**Hand-over after the visit to the robot maker**

They need an axis servo motor with pinion, holding brake and resolver for a heavy industrial robot. It bolts to the axis gearbox and drives its first gear. They take 4,000 a year. Works cost should stay under €450.

**Duty**
- 12 N m at 3,000 rpm continuously, and 36 N m for a second.
- Bearings good for 12,000 hours at rated load and speed.
- Cogging under 0.2 N m, because the robot lays sealant at crawling speed.
- With the power off, the shaft must hold 25 N m. The brake supply is 24 V and can sag to 21.6 V.

**Gearbox side, fixed**
- A 140 mm square pad, a 102 H7 bore, and four M10 screws on a 160 mm circle. The bore has gear oil behind it.
- Pinion: 16 straight teeth, module 1.5, 20 degrees, shift 0.5. Teeth are full depth for 12 mm back from a tip 104 mm ahead of the mounting face.
- Their removal tools screw into two M12 x 1.25 threads at mounting-screw positions. Their holding tool needs an 8 mm cross hole, 52.5 mm from the pinion's tip; its pins enter 8 mm from each side.

**Harness side, fixed**
- The harness comes from behind. Its gland plate needs an opening of at least 28 mm and two M4 threads 60 mm apart.
- It has one six-pole and one eight-pole plug, each standing 20 mm before its panel.
- The drive gives 400 V three-phase, 12 A continuous and 35 A peak. It reads a resolver at 7 V, 10 kHz, and a winding temperature sensor.

**Room and mass**
- 220 mm behind the mounting face. The body stays within the 140 mm square, except that one side may reach 120 mm from the axis for connections.
- 17 kg at most, as one fitter lifts it.

**Surroundings**
- Air up to 55 °C at work, and −25 to 70 °C in store. IP65 once closed, also before the harness is fitted.

## Design

## What the pinion does to everything behind it

The pitch radius is 12 mm, so 36 N m gives 36 / 0.012 / cos 20° = 3,200 N at the teeth, and 12 N m gives 1,064 N. The force acts 98 mm ahead of the mounting face, outside both bearings.

I put the front bearing's middle 4.5 mm behind the face and the rear one 148 mm further back. The front bearing then carries 3,200 × 250.5 / 148 = 5.4 kN at peak and 1.8 kN rated. The rear one carries 2.2 kN and 0.74 kN.

| Front bearing | Dynamic rating | Life at rated load, 3,000 rpm |
|---|---|---|
| 6206 | 19.5 kN | about 7,000 h: too short |
| 6207 | 25.5 kN | about 15,800 h: chosen |

A 6205 (14 kN) at the rear lasts longer still. The 6207 is fixed both ways. The 6205 floats against a wave washer, because the aluminium housing outgrows the shaft by 148 × 11.5e-6 × 90 K = 0.15 mm when hot.

## Fitting everything into 220 mm

| Choice | Taken | Rejected, and why |
|---|---|---|
| Winding | 12 teeth, one coil each, 10 poles; ends 12.5 mm high | Distributed winding: crossing ends of 25 to 30 mm would use up the 20 mm of spare length |
| Brake | Around the rear bearing | Brake and bearing in line: 18 mm longer, leaving 2 mm |
| Pinion | Pressed into the shaft | One piece: a 292 mm shaft in gear steel, and one bad tooth scraps every ground seat |
| Shells | Castings round an extruded middle | Solid stock: the rear housing alone starts as a 3.1 kg block (175 × 138 × 47 mm), against the cost aim |
| Stator fixing | Shrunk and bonded | Plain shrink: opens when hot |

The motor ends 199.7 mm behind the face, over the gland cover's screw heads.

Shells of 140 mm would leave the square by up to 0.95 mm a side: 0.25 mm for their width, 0.3 mm off centre, 0.2 mm of play in the joints, and 0.1 mm each for paint and a sign. So they are 138 mm across, which leaves 3 mm of wall round the rear spigot.

## Torque from a 130 mm stack

The stack is 130 mm outside, 76 mm in the bore and 70 mm long, of 200 sheets. The banded rotor is 74.6 mm across, which leaves 0.7 mm of air. The rated shear on its surface is 12 / (2π × 0.0373² × 0.07) = 20 kPa, which suits a motor without a fan. Each coil carries 4.6 A in 1.06 mm wire, or 5.2 A/mm².

Twelve teeth and ten poles cog every 6 degrees, so the magnets lie in two rows set 3 degrees apart.

The housing must both hold and cool the stack. A plain shrink of 0.1 mm is gone 0.1 / (130 × 11.5e-6) = 67 K above room temperature, and I expect a case near 108 °C. So epoxy fills the seat and cures at 150 °C, while the fit stands open. The housing then grips at every lower temperature. That case burns at a touch, and 55 °C air can't cool it enough: two opposite flats, where the fitter grips it, carry a hot-surface sign each, and the service instructions must ask for heat-proof gloves and a cooling time, which is still to be measured.

## A pinion that can be pressed in without spoiling the bearing

The shank grips on two lands, ahead of the front bearing and behind it. Between them it is loose, so it doesn't swell the bearing's seat. With 0.04 mm of press, the front land alone holds about 90 N m at a friction of 0.12 (60 MPa on 24 × 13.9 mm). At the loosest fit, 0.0225 mm, that is still about 50 N m against the peak of 36. An M8 screw keeps the pinion in.

The neck is 23.4 mm across with a 9 mm bore. It bends with 3,200 × 73 / 1,230 mm³ = 190 MPa. It has a 1.5 mm fillet and is case hardened with the teeth. The pinion is 28.5 mm over the tips, so the 30 mm oil seal passes over it and can be changed from the front.

## Holding with the power off

Six springs of 180 N press the armature on a friction disc. Two faces at a mean radius of 43.5 mm give 0.3 × 2 × 1,080 × 0.0435 = 28 N m. A broken wire closes the brake. Permanent magnets could hold too, but their release needs a controlled current, and this supply sags.

The disc's teeth leave a bore of 55.6 mm, so it passes over the 52 mm bearing during assembly. The stroke is 0.2 mm, set by ground spacers, a ground armature and a faced disc. Three 0.05 mm shims stop the armature from sticking.

## Pieces, and how they are made for 4,000 a year

| Piece | Material | Process, and what it asks |
|---|---|---|
| Front flange, rear housing | A356 | Gravity die cast, T6, machined; draft, and 1.2 mm of stock |
| Stator housing | 6063-T6 | Extruded, bored; one constant section |
| Rear cover | A380 | Pressure die cast; 3.5 mm roof |
| Laminations | M270-35A | Progressive die, bonding varnish |
| Slot liners | Aramid paper | Die cut, folded hot |
| Connection board; cover gasket; brake springs | FR4; FKM sponge; spring steel | Etched; die cut; coiled |
| Tooth insulators; lead duct | PPS-GF40; PBT-GF30 | Injection moulded |
| Shaft | 42CrMo4 | Turned, seats ground, seal track hardened |
| Pinion | 16MnCr5 | Hobbed, cased, lands ground, teeth honed |
| Balance plates | Stainless 303 | Turned; non-magnetic beside the magnets |
| Brake core; hub; spacers | S235; C45; 11SMnPb30 | Turned; core milled and drilled, hub hobbed and broached, spacers ground |
| Armature, end plate | S235 | Laser cut, ground flat |
| Friction disc | Phenolic friction compound | Pressed hot, faced |
| Bearing plate, resolver clamp; plug bracket; gland cover | S355; DX51D; 5052 | Laser cut; only the bracket is bent |

Bearings, seals, magnets, plugs, thermistors, hot-surface signs and the frameless resolver are bought. The resolver has no bearings or case of its own to pay for.

## Getting the leads past the brake

A ring-shaped board joins the twelve coils. The phase leads rise from it in a moulded duct, through a notch in the brake, to a window into the side box. The duct keeps them straight while the rear end goes on blind. Both plugs face the axis, so the harness's plugs lie flat under the cover and their wires turn out through the 31.4 mm opening. A slack loop lets the plug bracket lift out. Three thermistors, one in each phase, sit between end turns.

## Keeping oil and water out

A double-lip seal and an O-ring on the pilot face the gear oil. Each housing spigot and the gland cover has an O-ring. The box overhangs the rear cover's screws, so its far corner can lift. A sponge gasket squeezed from 2 to 1.25 mm follows it. Four metal pads set that squeeze and earth the cover.

## Order of assembly and service

1. Wind and impregnate the stator, then bond it into the hot housing.
2. Press the pinion into the bare shaft, so that no bearing takes that force. Add core, magnets, band, brake hub and rear bearing.
3. Clamp the front bearing in the flange, press the rotor through it, then lower the stator over the rotor.
4. Build the brake into the rear housing, hold it open with 24 V and fit this rear end to the stator.
5. Hold the rotor at electrical zero with direct current, then trim and clamp the resolver.
6. Fit plugs, earth and covers, paint, then fit the hot-surface signs, oil seal and pilot ring.

Four screws open the rear cover to reach plugs and resolver.

## Check against the brief

| Target | Verdict |
|---|---|
| 12 and 36 N m, 3,000 rpm | To be tested; winding estimated at 125 °C in 55 °C air |
| Drive current 12 / 35 A; resolver; winding sensor | Current to be tested; estimated 9.2 / 30 A. Others met: resolver for 7 V, 10 kHz, and a thermistor in each phase |
| Bearings 12,000 h | Met for fatigue: 15,800 h at the worse bearing; grease life to be tested |
| Cogging under 0.2 N m | To be tested |
| Hold 25 N m | Met by calculation, 28 N m at a friction of 0.3; friction when hot to be tested |
| Brake opens at 21.6 V | Missed beyond about 0.13 mm of disc wear: the coil needs thicker wire before release; then to be tested, hot and worn |
| Pad, bore, screws, teeth, tools | Met: 138 mm flange, 102 h7 pilot, four holes on 160 mm, two of them tapped M12 × 1.25; 16 teeth as given, full depth for 12 mm from a tip 104 mm ahead; 8 mm cross hole 52.5 mm from the tip, with 9.75 mm of metal a side for the 8 mm that the pins enter |
| Gland plate, plugs | Met: 31.4 mm at its narrowest, M4 at 60 mm, six and eight poles; 20 mm plugs end 48 mm from the axis, and the nearest boss begins at 42.5 mm |
| 220 mm behind; 120 mm to the side | Met: 199.7 and 106 mm |
| 140 mm square | Met by calculation: 138 mm across, and at most 69.95 mm from the axis with tolerance, play, paint and sign |
| 17 kg | Met on an estimate of 15 kg, to be weighed |
| IP65; −25 to 70 °C | To be tested, IP65 also with only the gland cover on |
| €450 | Not shown: parts and labour must be costed at 4,000 a year before release; castings, the extrusion, the separate pinion and the frameless resolver serve it |

Weak spots, all still open:
- The hot brake has only about 0.13 mm of disc wear before it may fail to open at low voltage. It is for holding, not for daily stopping. Dragged while shut, it could wear until the arm drops: before release its coil needs thicker wire, worked out for the wear that emergency stops cause, at the price of more heat and more current, which the 24 V supply must be checked for.
- The notch at the pinion's neck may see about 320 MPa at peak. Its fatigue life must be worked out for the robot's count of peaks, which we must ask the buyer for; if it falls short, the neck needs a larger fillet.
- The teeth need honing after hardening to reach their class, an extra operation on a small part, which the costing must include.
- The seal at the box's far corner relies on soft sponge. If water gets past it in the IP65 test, the cover needs a screw out there.

The model doesn't yet have the thicker brake wire.

design.py (build123d, millimetres) builds the pieces and their assembly, and ends with product, the parts list, where each made piece names the folder of its shop programs. Its other words: bodies: what moves as one, the first standing still; joins: how the copies of a body hold; joints: a tree, each at 0 in the pose drawn; after: joints that move first; flexible: thin and springy; stops: copies that meet at the end of a range; springs: their two ends; cables: drawn only; order: each copy with the way it comes from, and how far; show: about six seconds of the product at work; stands: false if it is held, hung or bolted down; mounted: what a wall, door or bench holds; part_of: the larger machine; in_place: wound, tied or threaded where it sits; yearly: how many are made in a year; spec: the ratings, loads, sizes and flows of such a product; drives: what moves each axis; tolerances: datums, sizes and fits that matter, by piece. Part 1 of 2:

FILE: design.py
"""Axis servo motor of a heavy industrial robot: 12 N m, with pinion, spring-applied brake and resolver.

Each piece is built about the motor's axis: z runs from the mounting face to the rear, y is up, the connector box lies at -x.
"""
from functools import cache
from math import acos, atan2, cos, degrees, hypot, lcm, pi, radians, sin, sqrt, tan

from build123d import *


# ---- Outside
FRAME = 138  # across the flats; the rest of the 140 square is for tolerance, play, paint and sign
HOT_SIGN = (50, 3, 0.1)  # side, corner radius, foil
FLAT_W = 90  # width of each flat
ROUND_D = 141  # the round between the flats
FLAT_EDGE_R, FLAT_ROOT_R = 4, 6
Z_EAR, Z_HOUSING, Z_REAR, Z_RIM, Z_BACK = 15.5, 18, 128.5, 169, 194.5
SEAM = 0.3  # chamfer at the seams
EDGE_BREAK = 0.4  # on the flange's cut edges that a hand meets
CORNER_D, CORNER_R, FACE_EDGE = 181, 10, 0.6  # the flange's corners, and the chamfer round its mounting face
MOUNT_PCD, MOUNT_HOLE = 160, 11  # four M10 screws, ISO 273 medium
JACK_D = 12  # two of the holes are tapped M12 x 1.25 for the removal tools; the M10 screws pass their core
PILOT_D, Z_PILOT = 102, -16.5  # h7, in the gearbox's H7 bore
PILOT_CORD, PILOT_GROOVE_D, PILOT_GROOVE_W, Z_PILOT_RING = 3.5, 96.6, 4.5, -8  # ISO 3601-2 piston groove
PILOT_GROOVE_EDGE = 0.3  # its lips are broken, so that they don't nick the ring
RECESS_D, Z_RECESS = 81, -11
BOSS_D, Z_BOSS = 61, -21
BOX_REACH, BOX_KNEE, BOX_FACE_W, Z_BOX = 106, 80, 67, 137
BOX_KNEE_R, BOX_EDGE_R = 14, 4
BACK_R, BOX_BACK_R, BOX_NOSE_R = 11, 8, 18  # rounding of the cover's back: over the flats, the box's sides and its face
SCREW_ALONG, SCREW_OUT = 39, 63.5  # the housing screws form one pinwheel, the cover screws its mirror image
NOTCH_W, NOTCH_DEPTH = 13, 10.5
RELIEF_W, RELIEF_LIP_R = 14, 3
Z_REAR_EAR, Z_COVER_EAR = 139, 178

# ---- Castings
STOCK, COVER_STOCK = 1.2, 0.6  # machining stock: gravity die, pressure die
DRAFT_OUT, DRAFT_IN, DRAFT_DEEP, DRAFT_SHORT = 1, 2, 3, 4
CAST_R = 1.5
WALL = 4
RIB = 4

# ---- Registers between the shells
FRONT_REGISTER_D, REAR_REGISTER_D, REGISTER_PLAY = 128, 132, 0.06
SPIGOT_L, SPIGOT_CORD, SPIGOT_GROOVE_DEPTH, SPIGOT_GROOVE_W, SPIGOT_LAND = 6.5, 2, 1.6, 2.5, 2  # ISO 3601-2 piston groove
LEAD_IN = 0.5
SEAL_LEAD_L, SEAL_LEAD = 1.5, 0.5  # the lead-in that a seal passes
GASKET_T, GASKET_GAP = 2, 1.25  # free and squeezed; of sponge, as the box overhangs the cover screws and stays down only on a soft seal
Z_COVER = Z_RIM + GASKET_GAP
PAD_D, PAD_PLAY = 9.5, 0.6  # the cover stands on a bare pad at each screw, which sets the gasket's squeeze and earths it

# ---- Front flange inside
SEAL_SHAFT_D, SEAL_D, SEAL_W = 30, 55, 7  # DIN 3760 AS
Z_SEAL_SEAT = -12
WEB_BORE, BEARING_RELIEF_D, Z_WEB = 48, 64, -7
FRONT_BEARING = (35, 72, 17)  # 6207
Z_FRONT_BEARING = -4
Z_BEARING_PLATE = Z_FRONT_BEARING + FRONT_BEARING[2]
CLAMP_NIP = 0.15  # a clamped ring stands so far proud of its boss
BEARING_BOSS_D, FLANGE_ROOM_D, Z_FLANGE_FLOOR = 82, 121, 4.5
PLATE_PCD, PLATE_BOSS_D = 90, 11
PLATE_D, PLATE_BORE, PLATE_T = 104, 63, 3.04

# ---- Stator: 12 teeth for 10 poles
# At 12 N m and 3000 rpm the motor loses 190 W (copper 86, iron and magnets 58, brake 21, seals 25); on its gearbox, in air of 55 C, the winding reaches 125 C.
TEETH, POLES, PHASES = 12, 10, 3
SHEET_T, SHEETS = 0.35, 200
STACK_L = SHEET_T * SHEETS
Z_STACK = 32
Z_STACK_END = Z_STACK + STACK_L
# A bonded shrink fit: epoxy fills the seat and cures at 150 C, while the fit stands 0.1 open, so the housing grips and cools the stack at every lower heat.
STATOR_D, STATOR_BORE, SHRINK_FIT = 130, 76, 0.1
TOOTH_W, TIP_BACK, SLOT_FLOOR, SLOT_MOUTH, SLOT_R = 11, 40, 56, 3, 0.5
CREEPAGE = 3.5  # from wire to iron, round the ends of the slot liners
LINER_T, LINER_PLAY, LINER_BEND_R, LINER_FLAP, LINER_ROOM = 0.25, 0.05, 0.3, 12, 0.4
LINER_L = STACK_L + 2 * CREEPAGE
SADDLE_H, INNER_CHEEK, OUTER_CHEEK = CREEPAGE, (1.7, 16, 9), (3, 17, 12.5)  # cheeks: thick, wide, high
CHEEK_NOTCH_W, CHEEK_NOTCH_H, CHEEK_DRAFT = 10.5, 10, 0.5
PEG_D, PEG_L, PEG_PLAY, PEG_R, PEG_FOOT = 2.4, 3, 0.1, 61.5, (4, 2)  # an insulator's peg in the yoke; its foot: wide, high
PIN_D, PIN_PLAY, PIN_L, PIN_SUNK, PIN_PITCH = 1.2, 0.1, 10, 5, 6
WIRE_D, PHASE_GAP = 1.06, 2.4  # the winding needle passes between two coils
BOARD_D, BOARD_BORE, BOARD_T, BOARD_PIN_HOLE, BOARD_LEAD_HOLE = 126, 82, 1.6, 1.5, 2
Z_BOARD = Z_STACK_END + OUTER_CHEEK[2]
LEAD_X, LEAD_PITCH = -57, 5.8  # where the phase leads leave the board
PTC_D, PTC_L, PTC_R, PTC_ANGLES = 3, 8, 46, (150, 210, 270)  # a bead between the two coils of a pair, in each phase
PTC_WAY, PTC_WAY_D = (-53.8, -2.9), 2.4  # their leads' hole in the board
DUCT_X, DUCT_SIZE, DUCT_R, DUCT_WALL, DUCT_L = -55.6, (8.6, 18), 3, 1.2, 24  # takes the leads past the brake
DUCT_FOOT, DUCT_PEGS = (5, 14, 1.5), [(-48.6, 4.5), (-48.6, -4.5)]
Z_DUCT = Z_BOARD + BOARD_T

# ---- Rotor
CORE_D, CORE_BORE, CORE_FIT = 66, 38, 0.06
CORE_HOLE_D, CORE_HOLE_PCD, NUB_W, NUB_H = 6, 52, 2, 1
MAGNET_T, MAGNET_ARC, GLUE_LINE, BAND_T = 4, 32, 0.05, 0.3
ROW_SKEW = 180 / lcm(TEETH, POLES)  # the rear half of the core and its magnets stand half a cogging period on: under 1% of cogging is left
BALANCE_D, BALANCE_T, BALANCE_FIT = 73, 6, 0.04
BALANCE_BORE = CORE_BORE + CORE_FIT - BALANCE_FIT
Z_NOSE, Z_JOURNAL = -25, -9
COLLAR_D, Z_COLLAR_END = 44, Z_STACK - BALANCE_T
NECK_D, Z_NECK = 36, Z_STACK_END + BALANCE_T + 1
HUB_BORE, HUB_FIT, Z_HUB, HUB_L = 30, 0.02, 119, 21
REAR_BEARING = (25, 52, 15)  # 6205
Z_REAR_BEARING = 145
BEARING_FIT = 0.01  # k5
TAIL_STEP_D, TAIL_D, TAIL_PLAY, Z_TAIL, Z_SHAFT_END = 22, 18, 0.02, 169, 188
TAIL_GROOVE_D, TAIL_GROOVE_W, Z_TAIL_GROOVE = 16, 10.2, 174  # keeps the tolerance ring; the ground lands beside it centre the resolver's rotor
UNDERCUT_W, UNDERCUT, UNDERCUT_R = 2, 0.3, 0.5  # grinding reliefs
KEY = (8, 7, 20)  # DIN 6885 A
KEY_SHAFT_DEPTH, KEY_HUB_DEPTH = 4, 3.3
CLIP_T, CLIP_SLOT = 1.5, 1.6  # DIN 471
FRONT_CLIP, HUB_CLIP = (33, 3.9, 5.6, 2.5), (28.6, 3.5, 5, 2)  # groove, back, lug, plier hole
CLIP_GROOVES = [(FRONT_CLIP[0], Z_FRONT_BEARING - CLIP_SLOT), (HUB_CLIP[0], Z_HUB + HUB_L)]
SHAFT_RELIEFS = [(SEAL_SHAFT_D, Z_JOURNAL - UNDERCUT_W), (FRONT_BEARING[0], Z_BEARING_PLATE - UNDERCUT_W),
                 (CORE_BORE, Z_COLLAR_END), (HUB_BORE, Z_HUB), (REAR_BEARING[0], Z_REAR_BEARING), (TAIL_D, Z_TAIL)]

# ---- Pinion
PINION_M, PINION_Z, PINION_SHIFT, PRESSURE_ANGLE = 1.5, 16, 0.5, 20
PINION_D = PINION_M * (PINION_Z + 2 + 2 * PINION_SHIFT)
Z_TIP, PINION_FACE, TIP_CHAMFER = -104, 12, 1
PINION_ROOT = PINION_D / 2 - 2.25 * PINION_M
RUN_OUT_R, RUN_OUT_ROOT_R, RUN_OUT_VEE = 25, 0.8, 60  # the gaps run out as round-bottomed vees
CROSS_HOLE_D, Z_CROSS_HOLE, PINION_TURN = 8, -51.5, 12
PINION_COUNTERBORE, Z_PINION_SEAT, PINION_BORE = 14, -74, 9
# The shank grips on two lands, ahead of the front bearing and behind it, so that it doesn't swell the bearing's seat
SHANK_D, SHANK_END_D, SHANK_FIT, SHANK_L, SOCKET_L = 24, 23.5, 0.04, 48, 49
Z_SHANK_STEP, Z_SOCKET_STEP = -8, Z_BEARING_PLATE
# Its neck is rounded and cased with the rest: the peak tooth force bends it with 190 MPa, 320 in the notch
SHANK_FILLET, SHANK_RAMP, SOCKET_MOUTH = 1.5, 1.5, 1.2

# ---- Rear housing inside
BRAKE_ROOM_D, Z_PARTITION, Z_REAR_FLOOR = 124, 162, 167
ROOM_D, ROOM_R, NECK_W, WINDOW_D, Z_BOX_FLOOR = 127, 3.5, 56, 100, 141
WAVE = (43.5, 51.6, 0.6, 2.4)  # bore, outside, sheet, working height
WAVE_PRESS = 0.3  # drawn so far into its seat; free, it stands 3.9 high
Z_WAVE = Z_REAR_BEARING + REAR_BEARING[2]
RESOLVER_BOSS_D, SMALL_BOSS_D = 66, 10
EARTH_AT = (-34, 27)
POST_X, POST_Y, Z_POST = -85, 31, 162  # two posts in the box carry the plug bracket

# ---- Brake: 25 N m, 24 V
# Springs of 1080 N on two faces at a radius of 43.5 hold 28 N m at a friction of 0.3. Hot and at 21.6 V, the magnet lifts them until the disc has lost 0.13.
BRAKE_D, BRAKE_BORE, BRAKE_CORE_L, BRAKE_PCD, PILOT_PLAY = 118, 62, 26, 107, 0.06
BRAKE_NOTCH_X, BRAKE_NOTCH_W, BRAKE_NOTCH_R = -50.5, 24, 5  # the way of the lead duct
COIL_ID, COIL_OD, COIL_DEPTH = 76, 96, 20.5
BRAKE_GAP, ARMATURE_T, DISC_T, END_PLATE_T, BRAKE_PLATE_BORE = 0.2, 6, 5, 4.5, 64
SHIM = (8.1, 12, 0.05)  # the residual gap, so that the armature doesn't stick
Z_BRAKE_CORE = Z_PARTITION - BRAKE_CORE_L
Z_SHIM = Z_BRAKE_CORE - SHIM[2]
Z_ARMATURE = Z_SHIM - BRAKE_GAP - ARMATURE_T
Z_DISC = Z_ARMATURE - DISC_T
Z_END_PLATE = Z_DISC - END_PLATE_T
DISC_D, DISC_WEB_D, DISC_RELIEF, DISC_PLAY = 97, 76, 0.4, 0.2  # only the rim rubs
SPACER_D, SPACER_BORE, SPACER_PLAY, SPACER_END_PLAY = 8, 4.3, 0.3, 0.6
SPACER_L = Z_BRAKE_CORE - Z_DISC
SPRING_D, SPRING_WIRE, SPRING_COILS, SPRING_SQUEEZE, POCKET_D, POCKET_DEPTH = 8, 1.6, 8.5, 6, 8.5, 20
SPRING_L = POCKET_DEPTH + SHIM[2] + BRAKE_GAP
BRAKE_LEAD_HOLE, Z_BRAKE_LEAD = 4, 154
HUB_M, HUB_Z, HUB_FACE, HUB_COLLAR_D = 2, 29, 14, 44  # the disc's teeth leave a bore of 55.6, which passes over the rear bearing

# ---- Resolver, plugs and gland cover
RESOLVER_D, RESOLVER_L, RESOLVER_BORE, RESOLVER_RIM_D, RESOLVER_RIM_T = 52.4, 21, 33, 58, 2
RESOLVER_PILOT_D, RESOLVER_PILOT_L, RESOLVER_PLAY, RESOLVER_RECESS_D = 44, 3.5, 0.02, 59  # its register is bored with the bearing's seat
RESOLVER_ROTOR_D, RESOLVER_ROTOR_L = 32.4, 18
TOLERANCE_RING = (0.3, 12, 1.6, 1.5, 0.8, 0.04)  # strip, waves, their radius, rim, slit, nip
Z_RESOLVER = Z_RIM + CLAMP_NIP - RESOLVER_RIM_T
CLAMP_PCD, CLAMP_D, CLAMP_BORE, CLAMP_T = 68, 65, 53, 1.9
CLAMP_NOTCH_D, CLAMP_BRIDGE_D, CLAMP_NOTCH_ANGLE = 11, 24, 212  # the ring goes on over the resolver's leads
# The plugs lie above the rim and face the axis: 20 mm of mating plug stand before each, and its wires turn up into the harness's opening.
BRACKET_T, BRACKET_W, BRACKET_H, BRACKET_BEND_R = 1.9, 53, 27.5, 1.9
PANEL_X, FOOT_X, FOOT_ARM = -70, -80, (13, 13)
Z_PLUG, PLUG_FRONT, PLUG_BACK, PLUG_PLAY = 178.5, 14, 6, 0.3
POWER_PLUG, SIGNAL_PLUG = (3, 7.62, 2.6, 11), (4, 4.2, 2, -15)  # poles in each of two rows, pitch, wire entry, y of its middle
COVER_WALL = 3.5
GLAND_X, GLAND_PLATE, GLAND_OPENING, GLAND_PITCH, GLAND_T = -38, (46, 74, 14), 32, 60, 3.04
GLAND_RING, GLAND_GROOVE_W, GLAND_GROOVE_DEPTH = (36, 2), 2.7, 1.5  # ISO 3601-2 face groove
GLAND_BOSS_D, GLAND_BOSS_L = 9, 11

# ---- Screws: ISO 273 medium clearance holes; tapped and drilled depths
PITCH = {4: 0.7, 5: 0.8, 6: 1, 8: 1.25, 12: 1.25}
CLEARANCE = {4: 4.5, 5: 5.5, 6: 6.6}
WASHER, LOCK_WASHER = (6.4, 11, 1.6), (4.3, 9, 1)  # ISO 7092 M6, which stays within the flats; DIN 6796 M4, pressed flat
SINK_D = 8.96  # ISO 10642 M4
HOUSING_TAP, COVER_TAP, PLATE_TAP, SMALL_TAP = (6, 18, 22), (5, 13, 16), (5, 11, 13.5), (4, 8.2, 10)
GLAND_TAP, BOLT_TAP, CORE_TAP, PINION_TAP = (4, 9, 11.5), (4, 11, 14), (5, 9, 12), (8, 14.2, 16.5)
DRILL_POINT = 140


def polar(r, angle):
    return r * cos(radians(angle)), r * sin(radians(angle))


def circle_of(d, count, start=0):
    return [polar(d / 2, start + 360 * k / count) for k in range(count)]


def pinwheel(x, y):
    return [(x, y), (-y, x), (-x, -y), (y, -x)]


def slope(length, angle):
    return length * tan(radians(angle))


HOUSING_SCREWS = pinwheel(-SCREW_ALONG, SCREW_OUT)
COVER_SCREWS = pinwheel(SCREW_ALONG, SCREW_OUT)
MOUNT_HOLES = circle_of(MOUNT_PCD, 4, 45)
PLAIN_HOLES, JACK_HOLES = MOUNT_HOLES[::2], MOUNT_HOLES[1::2]
PLATE_SCREWS = circle_of(PLATE_PCD, 4)
BRAKE_BOLTS = circle_of(BRAKE_PCD, 3)
BRAKE_SPRINGS = circle_of(BRAKE_PCD, 6, 30)
BRAKE_SCREWS = circle_of(BRAKE_PCD, 4, 45)
CLAMP_SCREWS = circle_of(CLAMP_PCD, 3)
BRACKET_SCREWS = [(POST_X, side * POST_Y) for side in (1, -1)]
GLAND_SCREWS = [(GLAND_X, side * GLAND_PITCH / 2) for side in (1, -1)]
TOOTH_ANGLES = [(k + 0.5) * 360 / TEETH for k in range(TEETH)]
PEG_HOLES = [polar(PEG_R, a) for a in TOOTH_ANGLES]
MAGNET_ANGLES = [360 * k / POLES + row * ROW_SKEW for row in (0, 1) for k in range(POLES)]
COIL_IN, COIL_OUT = TIP_BACK + LINER_ROOM, SLOT_FLOOR - LINER_ROOM
PIN_R = SLOT_FLOOR + OUTER_CHEEK[0] / 2
PIN_PLACES = [Rot(0, 0, a) * Pos(PIN_R, side * PIN_PITCH / 2) for a in TOOTH_ANGLES for side in (-1, 1)]
PHASE_PADS = [(LEAD_X, y) for y in (LEAD_PITCH, 0, -LEAD_PITCH)]
RIM_INSET = slope(Z_RIM - Z_REAR_EAR, DRAFT_OUT)  # what the rear housing's draft has taken off at its rim
RECESS_LIP = RECESS_D / 2 - slope(STOCK, DRAFT_SHORT)  # the radius at which the cast recess meets the pilot's turned face


# ---------------------------------------------------------------- features that several pieces share
def turned(*points):
    """A body of revolution through (radius, z) points."""
    with BuildPart() as body:
        with BuildSketch(Plane.XZ):
            with BuildLine():
                Polyline(*points, close=True)
            make_face()
        revolve(axis=Axis.Z)
    return body.part


def ring(bore, outside, z0, z1, edge=0):
    with BuildPart() as body:
        with BuildSketch(Plane.XY.offset(z0)):
            Circle(outside / 2)
            Circle(bore / 2, mode=Mode.SUBTRACT)
        extrude(amount=z1 - z0)
        if edge:
            chamfer(body.edges().filter_by(GeomType.CIRCLE), edge)
    return body.part


def drafted(outline, z0, z1, angle, end_r=0):
    """The outline drawn from z0 to z1, narrowing by the draft angle; end_r rounds the far end."""
    way = 1 if z1 > z0 else -1
    with BuildPart() as body:
        extrude(Pos(0, 0, z0) * outline, amount=abs(z1 - z0), dir=(0, 0, way))
        draft(body.faces().filter_by(Plane.XY, reverse=True), Plane.XY.offset(z0), way * angle)
        if end_r:
            fillet(body.faces().filter_by(Plane.XY).sort_by(Axis.Z)[-1 if way > 0 else 0].edges(), end_r)
    return body.part


def discs(d, places=((0, 0),)):
    with BuildSketch() as sketch:
        with Locations(*places):
            Circle(d / 2)
    return sketch.sketch


def holes(places, d, z0, z1):
    return [Pos(x, y, (z0 + z1) / 2) * Solid.make_cylinder(d / 2, abs(z1 - z0), Plane.XY.offset(-abs(z1 - z0) / 2)) for x, y in places]


def tapped(places, tap, z, way):
    """Blind tapped holes from z: the thread at its major diameter, then the tap drill and its point."""
    d, thread, drilled = tap
    core = round(d - PITCH[d], 1) / 2
    section = [(0, 0), (d / 2, 0), (d / 2, thread), (core, thread), (core, drilled), (0, drilled + slope(core, 90 - DRILL_POINT / 2))]
    hole = turned(*[(r, z + way * deep) for r, deep in section])
    return [Pos(x, y) * hole for x, y in places]


def corners(sketch, test):
    return [v for v in sketch.vertices() if test(v.X, v.Y)]


def near(a, b):
    return abs(a - b) < 1e-3


def face_at(body, z):
    return body.faces().filter_by(Plane.XY).filter_by(lambda f: near(f.center().Z, z))[0]


def spigot_groove(d, z, way):
    """Root diameter of the O-ring groove on the spigot that starts at z, and its two flanks."""
    first = z + way * SPIGOT_LAND
    return d - 2 * SPIGOT_GROOVE_DEPTH, first, first + way * SPIGOT_GROOVE_W


def spigot(d, z, way):
    """(radius, z) along a spigot, from its root to its end."""
    r, end = (d - REGISTER_PLAY) / 2, z + way * SPIGOT_L
    root, first, second = spigot_groove(d, z, way)
    return [(r, z), (r, first), (root / 2, first), (root / 2, second), (r, second), (r, end - way * LEAD_IN), (r - LEAD_IN, end)]


def half_tooth(r, module, teeth, shift, extra=0):
    """Half the angle that an involute tooth fills at radius r; extra thickens it at the pitch circle."""
    alpha = radians(PRESSURE_ANGLE)
    at_r = acos(min(1, module * teeth / 2 * cos(alpha) / r))
    return degrees((pi / 2 + 2 * shift * tan(alpha) + extra / module) / teeth + tan(alpha) - alpha - tan(at_r) + at_r)


def tooth_gap(module, teeth, shift, root, tip, extra=0):
    """The gap between two involute teeth, centred on +x."""
    base = max(root, module * teeth / 2 * cos(radians(PRESSURE_ANGLE)))
    flank = [polar(r, 180 / teeth - half_tooth(r, module, teeth, shift, extra)) for r in (root, base, (base + tip) / 2, tip)]
    other = [(x, -y) for x, y in flank]
    with BuildSketch() as gap:
        with BuildLine():
            for side in (flank, other):
                if base > root:
                    Line(*side[:2])
                ThreePointArc(*side[1:])
            Line(flank[0], other[0])
            Polyline(flank[3], (tip + 1, flank[3][1]), (tip + 1, other[3][1]), other[3])
        make_face()
    return gap.sketch


# ---------------------------------------------------------------- outlines of the shells
def flange_outline():
    with BuildSketch() as outline:
        Rectangle(FRAME, FRAME)
        Circle(CORNER_D / 2, mode=Mode.INTERSECT)
        fillet(outline.vertices(), CORNER_R)
    return outline.sketch


@cache
def frame_outline(box=False):
    """Four flats on a round, with the corners left clear for the mounting screws; toward the rear it has the box."""
    with BuildSketch() as outline:
        Circle(ROUND_D / 2)
        Rectangle(FRAME, FLAT_W)
        Rectangle(FLAT_W, FRAME)
        Rectangle(FRAME, FRAME, mode=Mode.INTERSECT)
        if box:
            add(box_outline())
        fillet(corners(outline, lambda x, y: near(x * x + y * y, ROUND_D**2 / 4) and near(min(abs(x), abs(y)), FLAT_W / 2)), FLAT_ROOT_R)
        fillet(corners(outline, lambda x, y: near(max(abs(x), abs(y)), FRAME / 2) and near(min(abs(x), abs(y)), FLAT_W / 2)), FLAT_EDGE_R)
    return outline.sketch


def box_corners():
    side = [(-SCREW_OUT, FLAT_W / 2), (-BOX_KNEE, FLAT_W / 2), (-BOX_REACH, BOX_FACE_W / 2)]
    return side + [(x, -y) for x, y in reversed(side)]


@cache
def box_outline():
    with BuildSketch() as outline:
        Polygon(*box_corners(), align=None)
        fillet(corners(outline, lambda x, y: near(x, -BOX_KNEE)), BOX_KNEE_R)
        fillet(corners(outline, lambda x, y: near(x, -BOX_REACH)), BOX_EDGE_R)
    return outline.sketch


@cache
def rear_outline(cover_reliefs=False):
    """The frame and box with a groove for the driver behind each housing screw, and on the cover one over each of its own screws."""
    groove = RELIEF_W / 2
    with BuildSketch() as outline:
        add(frame_outline(box=True))
        for hand in (-1, 1) if cover_reliefs else (-1,):
            for turn in range(0, 360, 90):
                in_box = turn == 90
                with Locations(Rot(0, 0, turn) * Pos(hand * SCREW_ALONG, SCREW_OUT)):
                    Circle(groove, mode=Mode.SUBTRACT)
                    Rectangle(2 * groove, groove if in_box else 2 * groove, align=(Align.CENTER, Align.MIN), mode=Mode.SUBTRACT)
                    Rectangle(2 * groove, 2 * groove, align=(Align.MIN if hand > 0 else Align.MAX, Align.CENTER), mode=Mode.SUBTRACT)
        lips = corners(outline, lambda x, y: near(max(abs(x), abs(y)), FRAME / 2) and near(min(abs(x), abs(y)), SCREW_ALONG - groove))
        fillet(lips + corners(outline, lambda x, y: near(x, -SCREW_OUT - groove) and near(abs(y), FLAT_W / 2)), RELIEF_LIP_R)
        fillet(corners(outline, lambda x, y: near(max(abs(x), abs(y)), SCREW_OUT - groove) and min(abs(x), abs(y)) > SCREW_ALONG + 1), RELIEF_LIP_R)
    return outline.sketch


def box_room():
    """The room in the box at the rim, with its neck between the two screws"""
    with BuildSketch() as outline:
        Polygon(*box_corners(), align=None)
        offset(amount=-WALL - RIM_INSET, kind=Kind.INTERSECTION)
        Rectangle(2 * (SCREW_OUT + RELIEF_W / 2 + WALL), FRAME, mode=Mode.SUBTRACT)
        Rectangle(BOX_KNEE, NECK_W, align=(Align.MAX, Align.CENTER))
    return outline.sketch


@cache
def room_outline():
    """The room behind the brake, at the rim: it follows the flats and runs on into the box"""
    across = FRAME - 2 * (WALL + RIM_INSET)
    with BuildSketch() as outline:
        Circle(ROOM_D / 2)
        Rectangle(across, NECK_W)
        Rectangle(NECK_W, across)
        add(box_room())
        fillet(outline.vertices(), ROOM_R)
    return outline.sketch


# ---------------------------------------------------------------- shells
@cache
def flange_casting():
    with BuildSketch() as recess:
        Circle(RECESS_D / 2)
        Circle(BOSS_D / 2, mode=Mode.SUBTRACT)
    with BuildSketch() as pockets:  # between the bearing boss, its screw bosses and four ribs
        Circle(FLANGE_ROOM_D / 2 - 1)
        Circle(BEARING_BOSS_D / 2, mode=Mode.SUBTRACT)
        with PolarLocations(PLATE_PCD / 2, len(PLATE_SCREWS)):
            Circle(PLATE_BOSS_D / 2, mode=Mode.SUBTRACT)
            Rectangle(FRAME / 2, RIB, align=(Align.MIN, Align.CENTER), mode=Mode.SUBTRACT)
        fillet(pockets.vertices(), 2 * CAST_R)
    top, end = Z_BEARING_PLATE - CLAMP_NIP + STOCK, Z_HOUSING + SPIGOT_L + STOCK
    with BuildPart() as casting:
        add(drafted(flange_outline(), Z_EAR, -STOCK, DRAFT_OUT))
        add(drafted(discs(PILOT_D + 3 * STOCK), -STOCK, Z_PILOT - STOCK, DRAFT_IN))
        add(drafted(recess.sketch, Z_PILOT - STOCK, Z_RECESS, DRAFT_SHORT, CAST_R), mode=Mode.SUBTRACT)
        add(drafted(discs(BOSS_D), Z_PILOT - STOCK, Z_BOSS - STOCK, DRAFT_SHORT))
        add(drafted(frame_outline(), Z_EAR, Z_HOUSING + STOCK, DRAFT_IN))
        add(drafted(discs(FRONT_REGISTER_D + 3 * STOCK), Z_HOUSING + STOCK, end, DRAFT_IN))
        add(drafted(discs(FLANGE_ROOM_D), end, top, DRAFT_IN), mode=Mode.SUBTRACT)
        for pocket in pockets.faces():
            add(drafted(pocket, top, Z_FLANGE_FLOOR, DRAFT_DEEP, CAST_R), mode=Mode.SUBTRACT)
        add(drafted(discs(FRONT_BEARING[1] - 1.5 * STOCK), top, Z_FRONT_BEARING + STOCK, DRAFT_IN), mode=Mode.SUBTRACT)
        add(drafted(discs(BEARING_RELIEF_D), Z_FRONT_BEARING + STOCK, Z_WEB, DRAFT_SHORT, 1), mode=Mode.SUBTRACT)
        add(drafted(discs(SEAL_D - 1.5 * STOCK), Z_BOSS - STOCK, Z_SEAL_SEAT - STOCK, DRAFT_DEEP), mode=Mode.SUBTRACT)
        add(drafted(discs(WEB_BORE), Z_WEB, Z_SEAL_SEAT - STOCK, DRAFT_SHORT), mode=Mode.SUBTRACT)
    return casting.part


def face_chamfer():
    """What the chamfer round the mounting face takes off; it runs on past the screws' seats."""
    with BuildSketch() as outline:
        add(flange_outline())
        offset(amount=FACE_EDGE - slope(Z_EAR, DRAFT_OUT))
    with BuildPart() as waste:
        extrude(discs(2 * FRAME), amount=2 * FACE_EDGE)
        add(drafted(outline.sketch, 2 * FACE_EDGE, 0, 45), mode=Mode.SUBTRACT)
    return waste.part


def make_front_flange():
    pilot, seal, seat, top = PILOT_D / 2, SEAL_D / 2, FRONT_BEARING[1] / 2, Z_BEARING_PLATE - CLAMP_NIP
    flanks = Z_PILOT_RING - PILOT_GROOVE_W / 2, Z_PILOT_RING + PILOT_GROOVE_W / 2
    with BuildPart() as flange:
        add(flange_casting())
        add(turned((0, Z_SEAL_SEAT), (seal, Z_SEAL_SEAT), (seal, Z_BOSS + SEAL_LEAD_L), (seal + SEAL_LEAD, Z_BOSS),  # seal seat
                   (BOSS_D / 2 + 2, Z_BOSS), (RECESS_LIP - EDGE_BREAK, Z_PILOT + 2 * EDGE_BREAK), (RECESS_LIP + EDGE_BREAK, Z_PILOT),  # the recess's broken lip
                   (pilot - SEAL_LEAD, Z_PILOT), (pilot, Z_PILOT + SEAL_LEAD_L),
                   (pilot, flanks[0] - PILOT_GROOVE_EDGE), (pilot - PILOT_GROOVE_EDGE, flanks[0]), (PILOT_GROOVE_D / 2, flanks[0]),  # O-ring groove
                   (PILOT_GROOVE_D / 2, flanks[1]), (pilot - PILOT_GROOVE_EDGE, flanks[1]), (pilot, flanks[1] + PILOT_GROOVE_EDGE),
                   (pilot, 0), (FRAME, 0), (FRAME, Z_HOUSING), *spigot(FRONT_REGISTER_D, Z_HOUSING, 1),
                   (FLANGE_ROOM_D / 2 - 2, Z_HOUSING + SPIGOT_L), (FLANGE_ROOM_D / 2 - 2, top),
                   (seat + LEAD_IN, top), (seat, top - LEAD_IN), (seat, Z_FRONT_BEARING), (0, Z_FRONT_BEARING)), mode=Mode.INTERSECT)
        chamfer(face_at(flange, Z_HOUSING).outer_wire().edges(), SEAM)
        chamfer(face_at(flange, Z_BOSS).outer_wire().edges(), EDGE_BREAK)
        with BuildSketch(Plane.XY.offset(NOTCH_DEPTH)):  # the housing screws' seats break out of the rim
            for turn in range(0, 360, 90):
                with Locations(Rot(0, 0, turn) * Pos(-SCREW_ALONG, SCREW_OUT + NOTCH_W / 2)):
                    SlotCenterToCenter(NOTCH_W, NOTCH_W, rotation=90)
        extrude(amount=-Z_EAR, mode=Mode.SUBTRACT)
        chamfer(flange.edges(Select.NEW), EDGE_BREAK)
        add(face_chamfer(), mode=Mode.SUBTRACT)
        add(holes(HOUSING_SCREWS, CLEARANCE[6], 0, Z_HOUSING), mode=Mode.SUBTRACT)
        add(holes(PLAIN_HOLES, MOUNT_HOLE, Z_PILOT, Z_HOUSING) + holes(JACK_HOLES, JACK_D, Z_PILOT, Z_HOUSING), mode=Mode.SUBTRACT)
        chamfer(flange.edges(Select.NEW), EDGE_BREAK)
        add(tapped(PLATE_SCREWS, PLATE_TAP, top, -1), mode=Mode.SUBTRACT)
    return flange.part


def housing_bore():
    """(radius, z) from the rear: register, stator seat, the stator's shoulder, register"""
    rear, seat, front = REAR_REGISTER_D / 2, STATOR_D / 2, FRONT_REGISTER_D / 2
    step = Z_REAR - SPIGOT_L - 1
    return [(rear + SEAL_LEAD, Z_REAR), (rear, Z_REAR - SEAL_LEAD_L), (rear, step), (seat, step - 3), (seat, Z_STACK), (front, Z_STACK),
            (front, Z_HOUSING + SEAL_LEAD_L), (front + SEAL_LEAD, Z_HOUSING)]


def make_stator_housing():
    with BuildPart() as housing:
        extrude(Pos(0, 0, Z_HOUSING) * frame_outline(), amount=Z_REAR - Z_HOUSING)
        chamfer(housing.edges().filter_by(Plane.XY), SEAM)
        add(turned((0, Z_REAR), *housing_bore(), (0, Z_HOUSING)), mode=Mode.SUBTRACT)
        add(tapped(HOUSING_SCREWS, HOUSING_TAP, Z_HOUSING, 1) + tapped(HOUSING_SCREWS, HOUSING_TAP, Z_REAR, -1), mode=Mode.SUBTRACT)
    return housing.part


@cache
def rear_core():
    """The room that opens to the rear: a floor behind the brake, and the deep box with its window for the leads"""
    top = Z_RIM + STOCK
    with BuildSketch() as posts:
        with Locations(*[(POST_X, side * (POST_Y + SMALL_BOSS_D / 2)) for side in (1, -1)]):
            SlotCenterToCenter(SMALL_BOSS_D, SMALL_BOSS_D, rotation=90)
    with BuildSketch() as room:
        add(room_outline())
        Circle(RESOLVER_BOSS_D / 2, mode=Mode.SUBTRACT)
        add(discs(SMALL_BOSS_D, [*CLAMP_SCREWS, EARTH_AT]), mode=Mode.SUBTRACT)
        with Locations(Rot(0, 0, degrees(atan2(EARTH_AT[1], EARTH_AT[0])))):  # a rib ties the earth's boss to the resolver's
            Rectangle(hypot(*EARTH_AT), RIB, align=(Align.MIN, Align.CENTER), mode=Mode.SUBTRACT)
        fillet(corners(room, lambda x, y: hypot(x, y) < WINDOW_D / 2 and abs(y) > 1), 1.2 * CAST_R)
    with BuildSketch() as box:
        add(box_room())
        Circle(WINDOW_D / 2, mode=Mode.SUBTRACT)
        fillet(box.vertices(), ROOM_R)
    with BuildPart() as core:
        add(drafted(room.sketch, top, Z_REAR_FLOOR, DRAFT_IN, 1))
        add(drafted(box.sketch, top, Z_BOX_FLOOR, DRAFT_DEEP, CAST_R))
        add([drafted(post, Z_POST, Z_BOX_FLOOR, -DRAFT_IN) for post in posts.faces()], mode=Mode.SUBTRACT)
    return core.part


@cache
def rear_casting():
    top, end, seat = Z_RIM + STOCK, Z_REAR - SPIGOT_L - STOCK, Z_PARTITION - STOCK
    with BuildPart() as casting:
        add(drafted(rear_outline(), Z_REAR_EAR, top, DRAFT_OUT))
        add(drafted(frame_outline(), Z_REAR_EAR, Z_REAR - STOCK, 1.5 * DRAFT_OUT))
        add(drafted(box_outline(), Z_REAR_EAR, Z_BOX, 1.5 * DRAFT_OUT, CAST_R))
        add(drafted(discs(REAR_REGISTER_D + 3 * STOCK), Z_REAR - STOCK, end, DRAFT_IN))
        add(drafted(discs(BRAKE_ROOM_D), end, seat, DRAFT_IN, CAST_R), mode=Mode.SUBTRACT)
        add(drafted(discs(BRAKE_BORE + 3 * STOCK), seat, Z_REAR_BEARING - 1 - STOCK, DRAFT_IN))
        add(drafted(discs(REAR_BEARING[1] - 1.5 * STOCK), Z_REAR_BEARING - 1 - STOCK, Z_WAVE + WAVE[3] - STOCK, DRAFT_IN), mode=Mode.SUBTRACT)
        add(drafted(discs(RESOLVER_PILOT_D - 1.5 * STOCK), Z_WAVE + WAVE[3] - STOCK, top, DRAFT_IN), mode=Mode.SUBTRACT)
        add(rear_core(), mode=Mode.SUBTRACT)
    return casting.part


def make_rear_housing():
    seat, boss, nose = REAR_BEARING[1] / 2, (BRAKE_BORE - PILOT_PLAY) / 2, Z_REAR_BEARING - 1
    land, register, recess = BRAKE_D / 2 + 1, RESOLVER_PILOT_D / 2, RESOLVER_RECESS_D / 2
    with BuildPart() as housing:
        add(rear_casting())
        add(turned((register, Z_RESOLVER - LEAD_IN), (register + LEAD_IN, Z_RESOLVER), (recess, Z_RESOLVER), (recess, Z_RIM), (FRAME, Z_RIM), (FRAME, Z_REAR),
                   *spigot(REAR_REGISTER_D, Z_REAR, -1), (land, Z_REAR - SPIGOT_L), (land, Z_PARTITION),
                   (boss, Z_PARTITION), (boss, nose + LEAD_IN), (boss - LEAD_IN, nose), (seat + LEAD_IN, nose), (seat, nose + LEAD_IN),
                   (seat, Z_WAVE + WAVE[3]), (register, Z_WAVE + WAVE[3])), mode=Mode.INTERSECT)
        add(holes(HOUSING_SCREWS, CLEARANCE[6], Z_REAR, Z_REAR_EAR), mode=Mode.SUBTRACT)
        add(holes(BRAKE_SCREWS, CLEARANCE[5], Z_PARTITION, Z_REAR_FLOOR), mode=Mode.SUBTRACT)
        add(tapped(COVER_SCREWS, COVER_TAP, Z_RIM, -1), mode=Mode.SUBTRACT)
        add(holes([*CLAMP_SCREWS, EARTH_AT], SMALL_TAP[0], Z_PARTITION, Z_RIM), mode=Mode.SUBTRACT)  # tapped through
        add(tapped(BRACKET_SCREWS, SMALL_TAP, Z_POST, -1), mode=Mode.SUBTRACT)
    return housing.part


def cover_crown(inset):
    """The rounded back over the square and the box, inset from the outside."""
    z = Z_BACK - max(inset, 0)
    with BuildSketch() as box:
        Polygon((0, FLAT_W / 2), *box_corners()[1:-1], (0, -FLAT_W / 2), align=None)
        offset(amount=-inset, kind=Kind.INTERSECTION)
    with BuildPart() as crown:
        add(drafted(box.sketch, Z_REAR_EAR, z, DRAFT_OUT, BOX_BACK_R - inset))
        add(drafted(Face.make_rect(2 * (BOX_REACH - inset + 0.1), FRAME), Z_REAR_EAR, z, DRAFT_OUT, BOX_NOSE_R - inset), mode=Mode.INTERSECT)
        add(drafted(Face.make_rect(FRAME - 2 * inset, FRAME - 2 * inset), Z_REAR_EAR, z, DRAFT_OUT, BACK_R - inset))
    return crown.part


@cache
def cover_core():
    """The cover's room, with two bosses and the harness's way out between them"""
    roof = Z_BACK - COVER_WALL
    with BuildPart() as core:
        add(drafted(room_outline(), Z_COVER - COVER_STOCK, Z_BACK, DRAFT_IN))
        add(cover_crown(COVER_WALL), mode=Mode.INTERSECT)
        for place in GLAND_SCREWS:
            add(drafted(discs(GLAND_BOSS_D, [place]), roof, roof - GLAND_BOSS_L, DRAFT_IN, CAST_R), mode=Mode.SUBTRACT)
        add(drafted(discs(GLAND_OPENING, [(GLAND_X, 0)]), roof, Z_BACK, DRAFT_SHORT + 1))
    return core.part


@cache
def cover_casting():
    with BuildPart() as casting:
        add(drafted(rear_outline(cover_reliefs=True), Z_REAR_EAR, Z_BACK + 1, DRAFT_OUT))
        add(cover_crown(-0.2), mode=Mode.INTERSECT)
        add(drafted(rear_outline(), Z_REAR_EAR, Z_COVER_EAR, DRAFT_OUT))
        split(bisect_by=Plane.XY.offset(Z_COVER - COVER_STOCK))
        add(cover_core(), mode=Mode.SUBTRACT)
        for place in COVER_SCREWS:  # a pad, cored and then drilled
            add(drafted(discs(PAD_D + COVER_STOCK, [place]), Z_COVER - COVER_STOCK, Z_RIM - COVER_STOCK, DRAFT_SHORT + 1))
            add(drafted(discs(CLEARANCE[5] - COVER_STOCK, [place]), Z_RIM - COVER_STOCK, Z_COVER_EAR, DRAFT_IN), mode=Mode.SUBTRACT)
    return casting.part


def make_rear_cover():
    with BuildPart() as cover:
        add(cover_casting())
        split(bisect_by=Plane.XY.offset(Z_COVER))
        extrude(Pos(0, 0, Z_RIM) * discs(PAD_D, COVER_SCREWS), amount=GASKET_GAP)
        add(holes(COVER_SCREWS, CLEARANCE[5], Z_RIM, Z_COVER_EAR), mode=Mode.SUBTRACT)
        add(Pos(GLAND_X, 0) * ring(GLAND_RING[0], GLAND_RING[0] + 2 * GLAND_GROOVE_W, Z_BACK - GLAND_GROOVE_DEPTH, Z_BACK), mode=Mode.SUBTRACT)
        add(tapped(GLAND_SCREWS, GLAND_TAP, Z_BACK, -1), mode=Mode.SUBTRACT)
    return cover.part


def make_cover_gasket():
    notch, inset = (PAD_D + PAD_PLAY) / 2, RIM_INSET + 0.1
    with BuildPart() as gasket:
        with BuildSketch() as flat:
            add(rear_outline())
            offset(amount=-inset)
            add(room_outline(), mode=Mode.SUBTRACT)
            with Locations(*[Rot(0, 0, turn) * Pos(SCREW_ALONG - notch, SCREW_OUT - notch) for turn in range(0, 360, 90)]):  # the pads locate it
                RectangleRounded(4 * notch, 2.4 * notch, notch, align=(Align.MIN, Align.MIN), mode=Mode.SUBTRACT)
            fillet(corners(flat, lambda x, y: near(max(abs(x), abs(y)), FRAME / 2 - inset) and min(abs(x), abs(y)) > SCREW_ALONG - notch), 1)
        extrude(amount=GASKET_T)
    return gasket.part


def make_gland_cover():  # shuts the opening until the robot's harness, which carries its own gland plate, takes its place
    with BuildPart() as cover:
        with BuildSketch():
            with Locations((GLAND_X, 0)):
                RectangleRounded(*GLAND_PLATE)
            add(discs(CLEARANCE[4], GLAND_SCREWS), mode=Mode.SUBTRACT)
        extrude(amount=GLAND_T)
    return cover.part


def make_bearing_plate():
    with BuildPart() as plate:
        with BuildSketch():
            Circle(PLATE_D / 2)
            Circle(PLATE_BORE / 2, mode=Mode.SUBTRACT)
            add(discs(CLEARANCE[5], PLATE_SCREWS), mode=Mode.SUBTRACT)
        extrude(amount=PLATE_T)
    return plate.part


# ---------------------------------------------------------------- stator
def slot_corners():
    """The slot on +x, between two parallel-sided teeth: (x, y) of its corners, from the bore round to the bore."""
    half = 180 / TEETH
    along, across = Vector(*polar(1, half)), Vector(*polar(1, half - 90))
    tip = (TIP_BACK * along.Y - SLOT_MOUTH / 2) / -across.Y
    side = [Vector(STATOR_BORE / 2 - 1, SLOT_MOUTH / 2), along * TIP_BACK + across * tip,
            along * TIP_BACK + across * (TOOTH_W / 2), along * SLOT_FLOOR + across * (TOOTH_W / 2)]
    return [(p.X, -p.Y) for p in side] + [(SLOT_FLOOR / cos(radians(half)), 0)] + [(p.X, p.Y) for p in reversed(side)]


def make_stator_lamination():
    with BuildSketch() as slot:
        Polygon(*slot_corners(), align=None)
        fillet(corners(slot, lambda x, y: abs(y) > SLOT_MOUTH), SLOT_R)
    with BuildPart() as lamination:
        with BuildSketch():
            Circle((STATOR_D + SHRINK_FIT) / 2)
            Circle(STATOR_BORE / 2, mode=Mode.SUBTRACT)
            with PolarLocations(0, TEETH):
                add(slot.sketch, mode=Mode.SUBTRACT)
            add(discs(PEG_D + PEG_PLAY, PEG_HOLES), mode=Mode.SUBTRACT)
        extrude(amount=SHEET_T)
    return lamination.part


def coil_half_width(x):
    return slope(x, 180 / TEETH) - PHASE_GAP / 2


def liner_folds():
    """The middle of the paper in the slot on +x: from a flap's end round one coil, along the floor and round the other coil to the other flap's end."""
    inner, outer, flank = (edge + way * (LINER_PLAY + LINER_T / 2) for edge, way in ((TIP_BACK, 1), (SLOT_FLOOR, -1), (TOOTH_W / 2, 1)))
    flap = [(x, coil_half_width(x) + LINER_T) for x in (inner + LINER_FLAP, inner)]
    half = [Vector(p).rotate(Axis.Z, -180 / TEETH) for p in (*flap, (inner, flank), (outer, flank))]
    return [*half, Vector(outer / cos(pi / TEETH), 0), *[Vector(p.X, -p.Y) for p in reversed(half)]]


def make_slot_liner():
    """One sheet lines the whole slot and stands out at both ends; after winding, its flaps are tucked in between the two coils."""
    with BuildPart() as liner:
        with BuildSketch():
            with BuildLine():
                FilletPolyline(*liner_folds(), radius=LINER_BEND_R + LINER_T / 2)
            trace(line_width=LINER_T)
        extrude(amount=LINER_L)
    return liner.part


def make_tooth_insulator():
    """Sits on the end of the tooth on +x (z = 0), between the ends of two slot liners, with its peg in the yoke."""
    cheeks = [(TIP_BACK - INNER_CHEEK[0] / 2, INNER_CHEEK), (PIN_R, OUTER_CHEEK)]
    with BuildSketch() as saddle:
        with Locations((TIP_BACK, 0)):
            Rectangle(SLOT_FLOOR - TIP_BACK, TOOTH_W, align=(Align.MIN, Align.CENTER))
        for x, (thick, wide, _) in cheeks:
            with Locations((x, 0)):
                Rectangle(thick, wide)
    with BuildSketch() as foot:
        with Locations((PIN_R, 0)):
            Rectangle(PEG_R + PEG_FOOT[0] / 2 - PIN_R, PEG_FOOT[0], align=(Align.MIN, Align.CENTER))
    with BuildPart() as insulator:
        add(drafted(saddle.sketch, 0, SADDLE_H, DRAFT_OUT))
        for x, (thick, wide, high) in cheeks:
            add(drafted(Pos(x, 0) * Face.make_rect(thick - 0.2, wide - 0.2), SADDLE_H, high, CHEEK_DRAFT))
        add(drafted(foot.sketch, 0, PEG_FOOT[1], DRAFT_OUT))
        add(drafted(discs(PEG_D, [(PEG_R, 0)]), 0, -PEG_L, DRAFT_OUT, LEAD_IN))
        add(drafted(Pos(PIN_R, 0) * Face.make_rect(2 * OUTER_CHEEK[0], CHEEK_NOTCH_W), OUTER_CHEEK[2], CHEEK_NOTCH_H, DRAFT_SHORT), mode=Mode.SUBTRACT)
        add(holes([(PIN_R, side * PIN_PITCH / 2) for side in (1, -1)], PIN_D + PIN_PLAY, CHEEK_NOTCH_H - PIN_SUNK, CHEEK_NOTCH_H), mode=Mode.SUBTRACT)
    return insulator.part


def make_stator_coil():
    """61 turns round the tooth on +x, from z = 0 at the stack's front, with both ends wrapped round the pins; the turns are one body"""
    core_w, core_l = TOOTH_W + 2 * LINER_ROOM, STACK_L + 2 * SADDLE_H
    tail = STACK_L + CHEEK_NOTCH_H + WIRE_D
    with BuildPart() as coil:
        for x in (COIL_IN, COIL_OUT):
            build = coil_half_width(x) - core_w / 2
            with BuildSketch(Plane.YZ.offset(x)):
                with Locations((0, STACK_L / 2)):
                    RectangleRounded(core_w + 2 * build, core_l + 2 * build, build + 1)
        loft()
        with Locations((TIP_BACK, 0, STACK_L / 2)):
            Box(SLOT_FLOOR, core_w, core_l, mode=Mode.SUBTRACT)
        for y in (PIN_PITCH / 2, -PIN_PITCH / 2):
            with BuildSketch(Plane.YZ.offset(PIN_R - PIN_D / 2 - 0.1)):
                with Locations((y, tail - WIRE_D / 3)):
                    Circle(WIRE_D / 2)
            extrude(amount=-2 * OUTER_CHEEK[0])
            add(Pos(PIN_R, y) * ring(PIN_D, PIN_D + 2 * WIRE_D, tail - WIRE_D, tail + WIRE_D))
    return coil.part


def make_pin(d, length, edge):
    with BuildPart() as pin:
        Cylinder(d / 2, length, align=(Align.CENTER, Align.CENTER, Align.MIN))
        chamfer(pin.edges().filter_by(GeomType.CIRCLE), edge)
    return pin.part


def make_connection_board():
    with BuildPart() as board:
        with BuildSketch():
            Circle(BOARD_D / 2)
            Circle(BOARD_BORE / 2, mode=Mode.SUBTRACT)
            add(discs(PTC_WAY_D, [PTC_WAY]), mode=Mode.SUBTRACT)
            add(discs(PEG_D + PEG_PLAY, DUCT_PEGS), mode=Mode.SUBTRACT)
            with Locations(*PIN_PLACES):
                Circle(BOARD_PIN_HOLE / 2, mode=Mode.SUBTRACT)
            add(discs(BOARD_LEAD_HOLE, PHASE_PADS), mode=Mode.SUBTRACT)
        extrude(amount=BOARD_T)
    return board.part

def make_lead_duct():
    """Stands on the board (z = 0) over the phase pads, where resin anchors the leads in it; it holds them straight while the brake goes on, and off the armature."""
    with BuildSketch() as outside:
        with Locations((DUCT_X, 0)):
            RectangleRounded(*DUCT_SIZE, DUCT_R)
    with BuildSketch() as inside:
        add(outside.sketch)
        offset(amount=-DUCT_WALL)
    with BuildSketch() as foot:
        with Locations((DUCT_X, 0)):
            RectangleRounded(DUCT_SIZE[0] / 2 + DUCT_FOOT[0], DUCT_FOOT[1], DUCT_WALL, align=(Align.MIN, Align.CENTER))
    with BuildPart() as duct:
        add(drafted(outside.sketch, 0, DUCT_L, CHEEK_DRAFT))
        add(drafted(foot.sketch, 0, DUCT_FOOT[2], DRAFT_OUT))
        add([drafted(discs(PEG_D, [place]), 0, -BOARD_T, DRAFT_OUT, LEAD_IN) for place in DUCT_PEGS])
        add(drafted(inside.sketch, 0, DUCT_L, CHEEK_DRAFT), mode=Mode.SUBTRACT)
    return duct.part


def make_thermistor():
    with BuildPart() as bead:
        Cylinder(PTC_D / 2, PTC_L, rotation=(0, 90, 0))
        fillet(bead.edges().filter_by(GeomType.CIRCLE), 0.6)
    return bead.part


# ---------------------------------------------------------------- rotor
def shaft_steps():
    """(diameter, from, to) of the shaft's lengths, from the nose."""
    ends = [(SEAL_SHAFT_D, Z_JOURNAL), (FRONT_BEARING[0] + BEARING_FIT, Z_BEARING_PLATE), (COLLAR_D, Z_COLLAR_END), (CORE_BORE + CORE_FIT, Z_NECK),
            (NECK_D, Z_HUB), (HUB_BORE + HUB_FIT, Z_REAR_BEARING), (REAR_BEARING[0] + BEARING_FIT, Z_WAVE + 1), (TAIL_STEP_D, Z_TAIL), (TAIL_D - TAIL_PLAY, Z_SHAFT_END)]
    return [(d, start, end) for (d, end), start in zip(ends, [Z_NOSE] + [z for _, z in ends])]


def grinding_relief(d, z):
    """A round-cornered groove from z, in a seat of diameter d"""
    with BuildPart() as relief:
        add(ring(d - 2 * UNDERCUT, 2 * d, z, z + UNDERCUT_W))
        fillet(relief.edges().filter_by(GeomType.CIRCLE).group_by(SortBy.RADIUS)[0], UNDERCUT_R)
    return relief.part


def socket_bore():
    """(radius, z) of the pinion's socket, from its mouth to its floor"""
    front, rear = SHANK_D / 2, SHANK_END_D / 2
    return [(front + SOCKET_MOUTH, Z_NOSE), (front, Z_NOSE + SOCKET_MOUTH), (front, Z_SOCKET_STEP), (rear, Z_SOCKET_STEP + 2 * LEAD_IN), (rear, Z_NOSE + SOCKET_L)]


def make_shaft():
    outline = []
    for d, start, end in shaft_steps():
        r = d / 2
        outline += [(r - LEAD_IN, start), (r, start + (SEAL_LEAD_L if start == Z_NOSE else LEAD_IN))] if start <= Z_BEARING_PLATE else [(r, start)]
        outline += [(r, end - LEAD_IN), (r - LEAD_IN, end)] if end >= Z_COLLAR_END else [(r, end)]
    floor = Z_NOSE + SOCKET_L
    with BuildPart() as shaft:
        add(turned((0, floor), *reversed(socket_bore()), *outline, (0, Z_SHAFT_END)))
        add(ring(TAIL_GROOVE_D, COLLAR_D, Z_TAIL_GROOVE, Z_TAIL_GROOVE + TAIL_GROOVE_W), mode=Mode.SUBTRACT)
        add([ring(root, COLLAR_D, z, z + CLIP_SLOT) for root, z in CLIP_GROOVES], mode=Mode.SUBTRACT)
        add([grinding_relief(d, z) for d, z in SHAFT_RELIEFS], mode=Mode.SUBTRACT)
        add(tapped([(0, 0)], PINION_TAP, floor, 1), mode=Mode.SUBTRACT)
        with BuildSketch(Plane.YZ.offset(HUB_BORE / 2 - KEY_SHAFT_DEPTH)):
            with Locations((0, Z_HUB + HUB_L / 2)):
                SlotOverall(KEY[2], KEY[0], rotation=90)
        extrude(amount=KEY[1], mode=Mode.SUBTRACT)
    return shaft.part


def shank_outline():
    """(radius, z) of the pinion's shank, from the root of its neck to its end"""
    neck, front, rear, end = SHANK_D / 2 - UNDERCUT, (SHANK_D + SHANK_FIT) / 2, (SHANK_END_D + SHANK_FIT) / 2, Z_NOSE + SHANK_L
    ramp = Z_NOSE + SHANK_FILLET + 0.1
    return [(neck, ramp), (front, ramp + SHANK_RAMP), (front, Z_SHANK_STEP), (rear, Z_SHANK_STEP + 2 * LEAD_IN), (rear, end - SEAL_LEAD_L), (rear - LEAD_IN, end)]


def make_pinion():
    r, neck, end = PINION_D / 2, SHANK_D / 2 - UNDERCUT, Z_NOSE + SHANK_L
    run_out, apex = Z_TIP + PINION_FACE, PINION_ROOT + RUN_OUT_ROOT_R * (1 - 1 / sin(radians(RUN_OUT_VEE / 2)))
    with BuildPart() as cut:  # full depth, then an arc that runs out into the shank
        with BuildSketch(Plane.XY.offset(run_out)) as vee:
            Polygon((apex, 0), *[(r + 1, side * slope(r + 1 - apex, RUN_OUT_VEE / 2)) for side in (-1, 1)], align=None)
            fillet(vee.vertices().sort_by(Axis.X)[0], RUN_OUT_ROOT_R)
        revolve(axis=Axis((PINION_ROOT + RUN_OUT_R, 0, run_out), (0, 1, 0)), revolution_arc=40)
        with BuildSketch(Plane.XY.offset(Z_TIP)):
            add(tooth_gap(PINION_M, PINION_Z, PINION_SHIFT, PINION_ROOT, r + 0.2))
        extrude(amount=PINION_FACE)
    with BuildPart() as pinion:
        add(turned((PINION_COUNTERBORE / 2, Z_TIP), (r - TIP_CHAMFER, Z_TIP), (r, Z_TIP + TIP_CHAMFER), (r, Z_NOSE - SEAM), (r - SEAM, Z_NOSE),
                   (neck, Z_NOSE), *shank_outline(), (PINION_BORE / 2, end), (PINION_BORE / 2, Z_PINION_SEAT), (PINION_COUNTERBORE / 2, Z_PINION_SEAT)))
        fillet(pinion.edges().filter_by(GeomType.CIRCLE).filter_by(lambda e: near(e.radius, neck) and near(e.arc_center.Z, Z_NOSE)), SHANK_FILLET)
        with PolarLocations(0, PINION_Z):
            add(cut.part, mode=Mode.SUBTRACT)
        with Locations((0, 0, Z_CROSS_HOLE)):  # takes the holding tool
            Cylinder(CROSS_HOLE_D / 2, 2 * PINION_D, rotation=(0, 90, 0), mode=Mode.SUBTRACT)
    return pinion.part


def make_rotor_lamination():
    with BuildPart() as lamination:
        with BuildSketch():
            Circle(CORE_D / 2)
            with PolarLocations(CORE_D / 2, POLES, 180 / POLES):  # nubs space the magnets
                RectangleRounded(2 * NUB_H, NUB_W, 0.3)
            Circle(CORE_BORE / 2, mode=Mode.SUBTRACT)
            add(discs(CORE_HOLE_D, circle_of(CORE_HOLE_PCD, POLES)), mode=Mode.SUBTRACT)
        extrude(amount=SHEET_T)
    return lamination.part


def make_magnet():
    with BuildPart() as magnet:
        with BuildSketch():
            Circle(CORE_D / 2 + MAGNET_T)
            Circle(CORE_D / 2 + GLUE_LINE, mode=Mode.SUBTRACT)
            Polygon((0, 0), polar(CORE_D, -MAGNET_ARC / 2), polar(CORE_D, MAGNET_ARC / 2), align=None, mode=Mode.INTERSECT)
        extrude(amount=STACK_L / 2 - GLUE_LINE)
    return magnet.part


def make_magnet_band():
    return ring(CORE_D + 2 * MAGNET_T, CORE_D + 2 * (MAGNET_T + BAND_T), 0, STACK_L)


def make_balance_plate():
    """Each rotor is balanced by drilling dimples in these; they are left out"""
    return ring(BALANCE_BORE, BALANCE_D, 0, BALANCE_T, LEAD_IN)


# ---------------------------------------------------------------- brake
def brake_notch():
    with BuildSketch() as notch:
        with Locations((BRAKE_NOTCH_X, 0)):
            RectangleRounded(BRAKE_NOTCH_W, BRAKE_NOTCH_W, BRAKE_NOTCH_R, align=(Align.MAX, Align.CENTER))
    return notch.sketch


def make_brake_core():
    with BuildPart() as core:
        add(ring(BRAKE_BORE, BRAKE_D, Z_BRAKE_CORE, Z_PARTITION, LEAD_IN))
        add(ring(COIL_ID, COIL_OD, Z_BRAKE_CORE, Z_BRAKE_CORE + COIL_DEPTH), mode=Mode.SUBTRACT)
        add(holes(BRAKE_SPRINGS, POCKET_D, Z_BRAKE_CORE, Z_BRAKE_CORE + POCKET_DEPTH), mode=Mode.SUBTRACT)
        add(tapped(BRAKE_BOLTS, BOLT_TAP, Z_BRAKE_CORE, 1) + tapped(BRAKE_SCREWS, CORE_TAP, Z_PARTITION, -1), mode=Mode.SUBTRACT)
        extrude(Pos(0, 0, Z_BRAKE_CORE) * brake_notch(), amount=BRAKE_CORE_L, mode=Mode.SUBTRACT)
        with BuildSketch(Plane.YZ.offset(BRAKE_NOTCH_X)):  # the coil's leads come out in the notch
            with Locations((0, Z_BRAKE_LEAD)):
                Circle(BRAKE_LEAD_HOLE / 2)
        extrude(amount=-BRAKE_NOTCH_X - COIL_OD / 2 + 1, mode=Mode.SUBTRACT)
    return core.part


def make_brake_coil():
    return ring(COIL_ID + 4 * GLUE_LINE, COIL_OD - 4 * GLUE_LINE, Z_BRAKE_CORE + 0.5, Z_BRAKE_CORE + COIL_DEPTH)
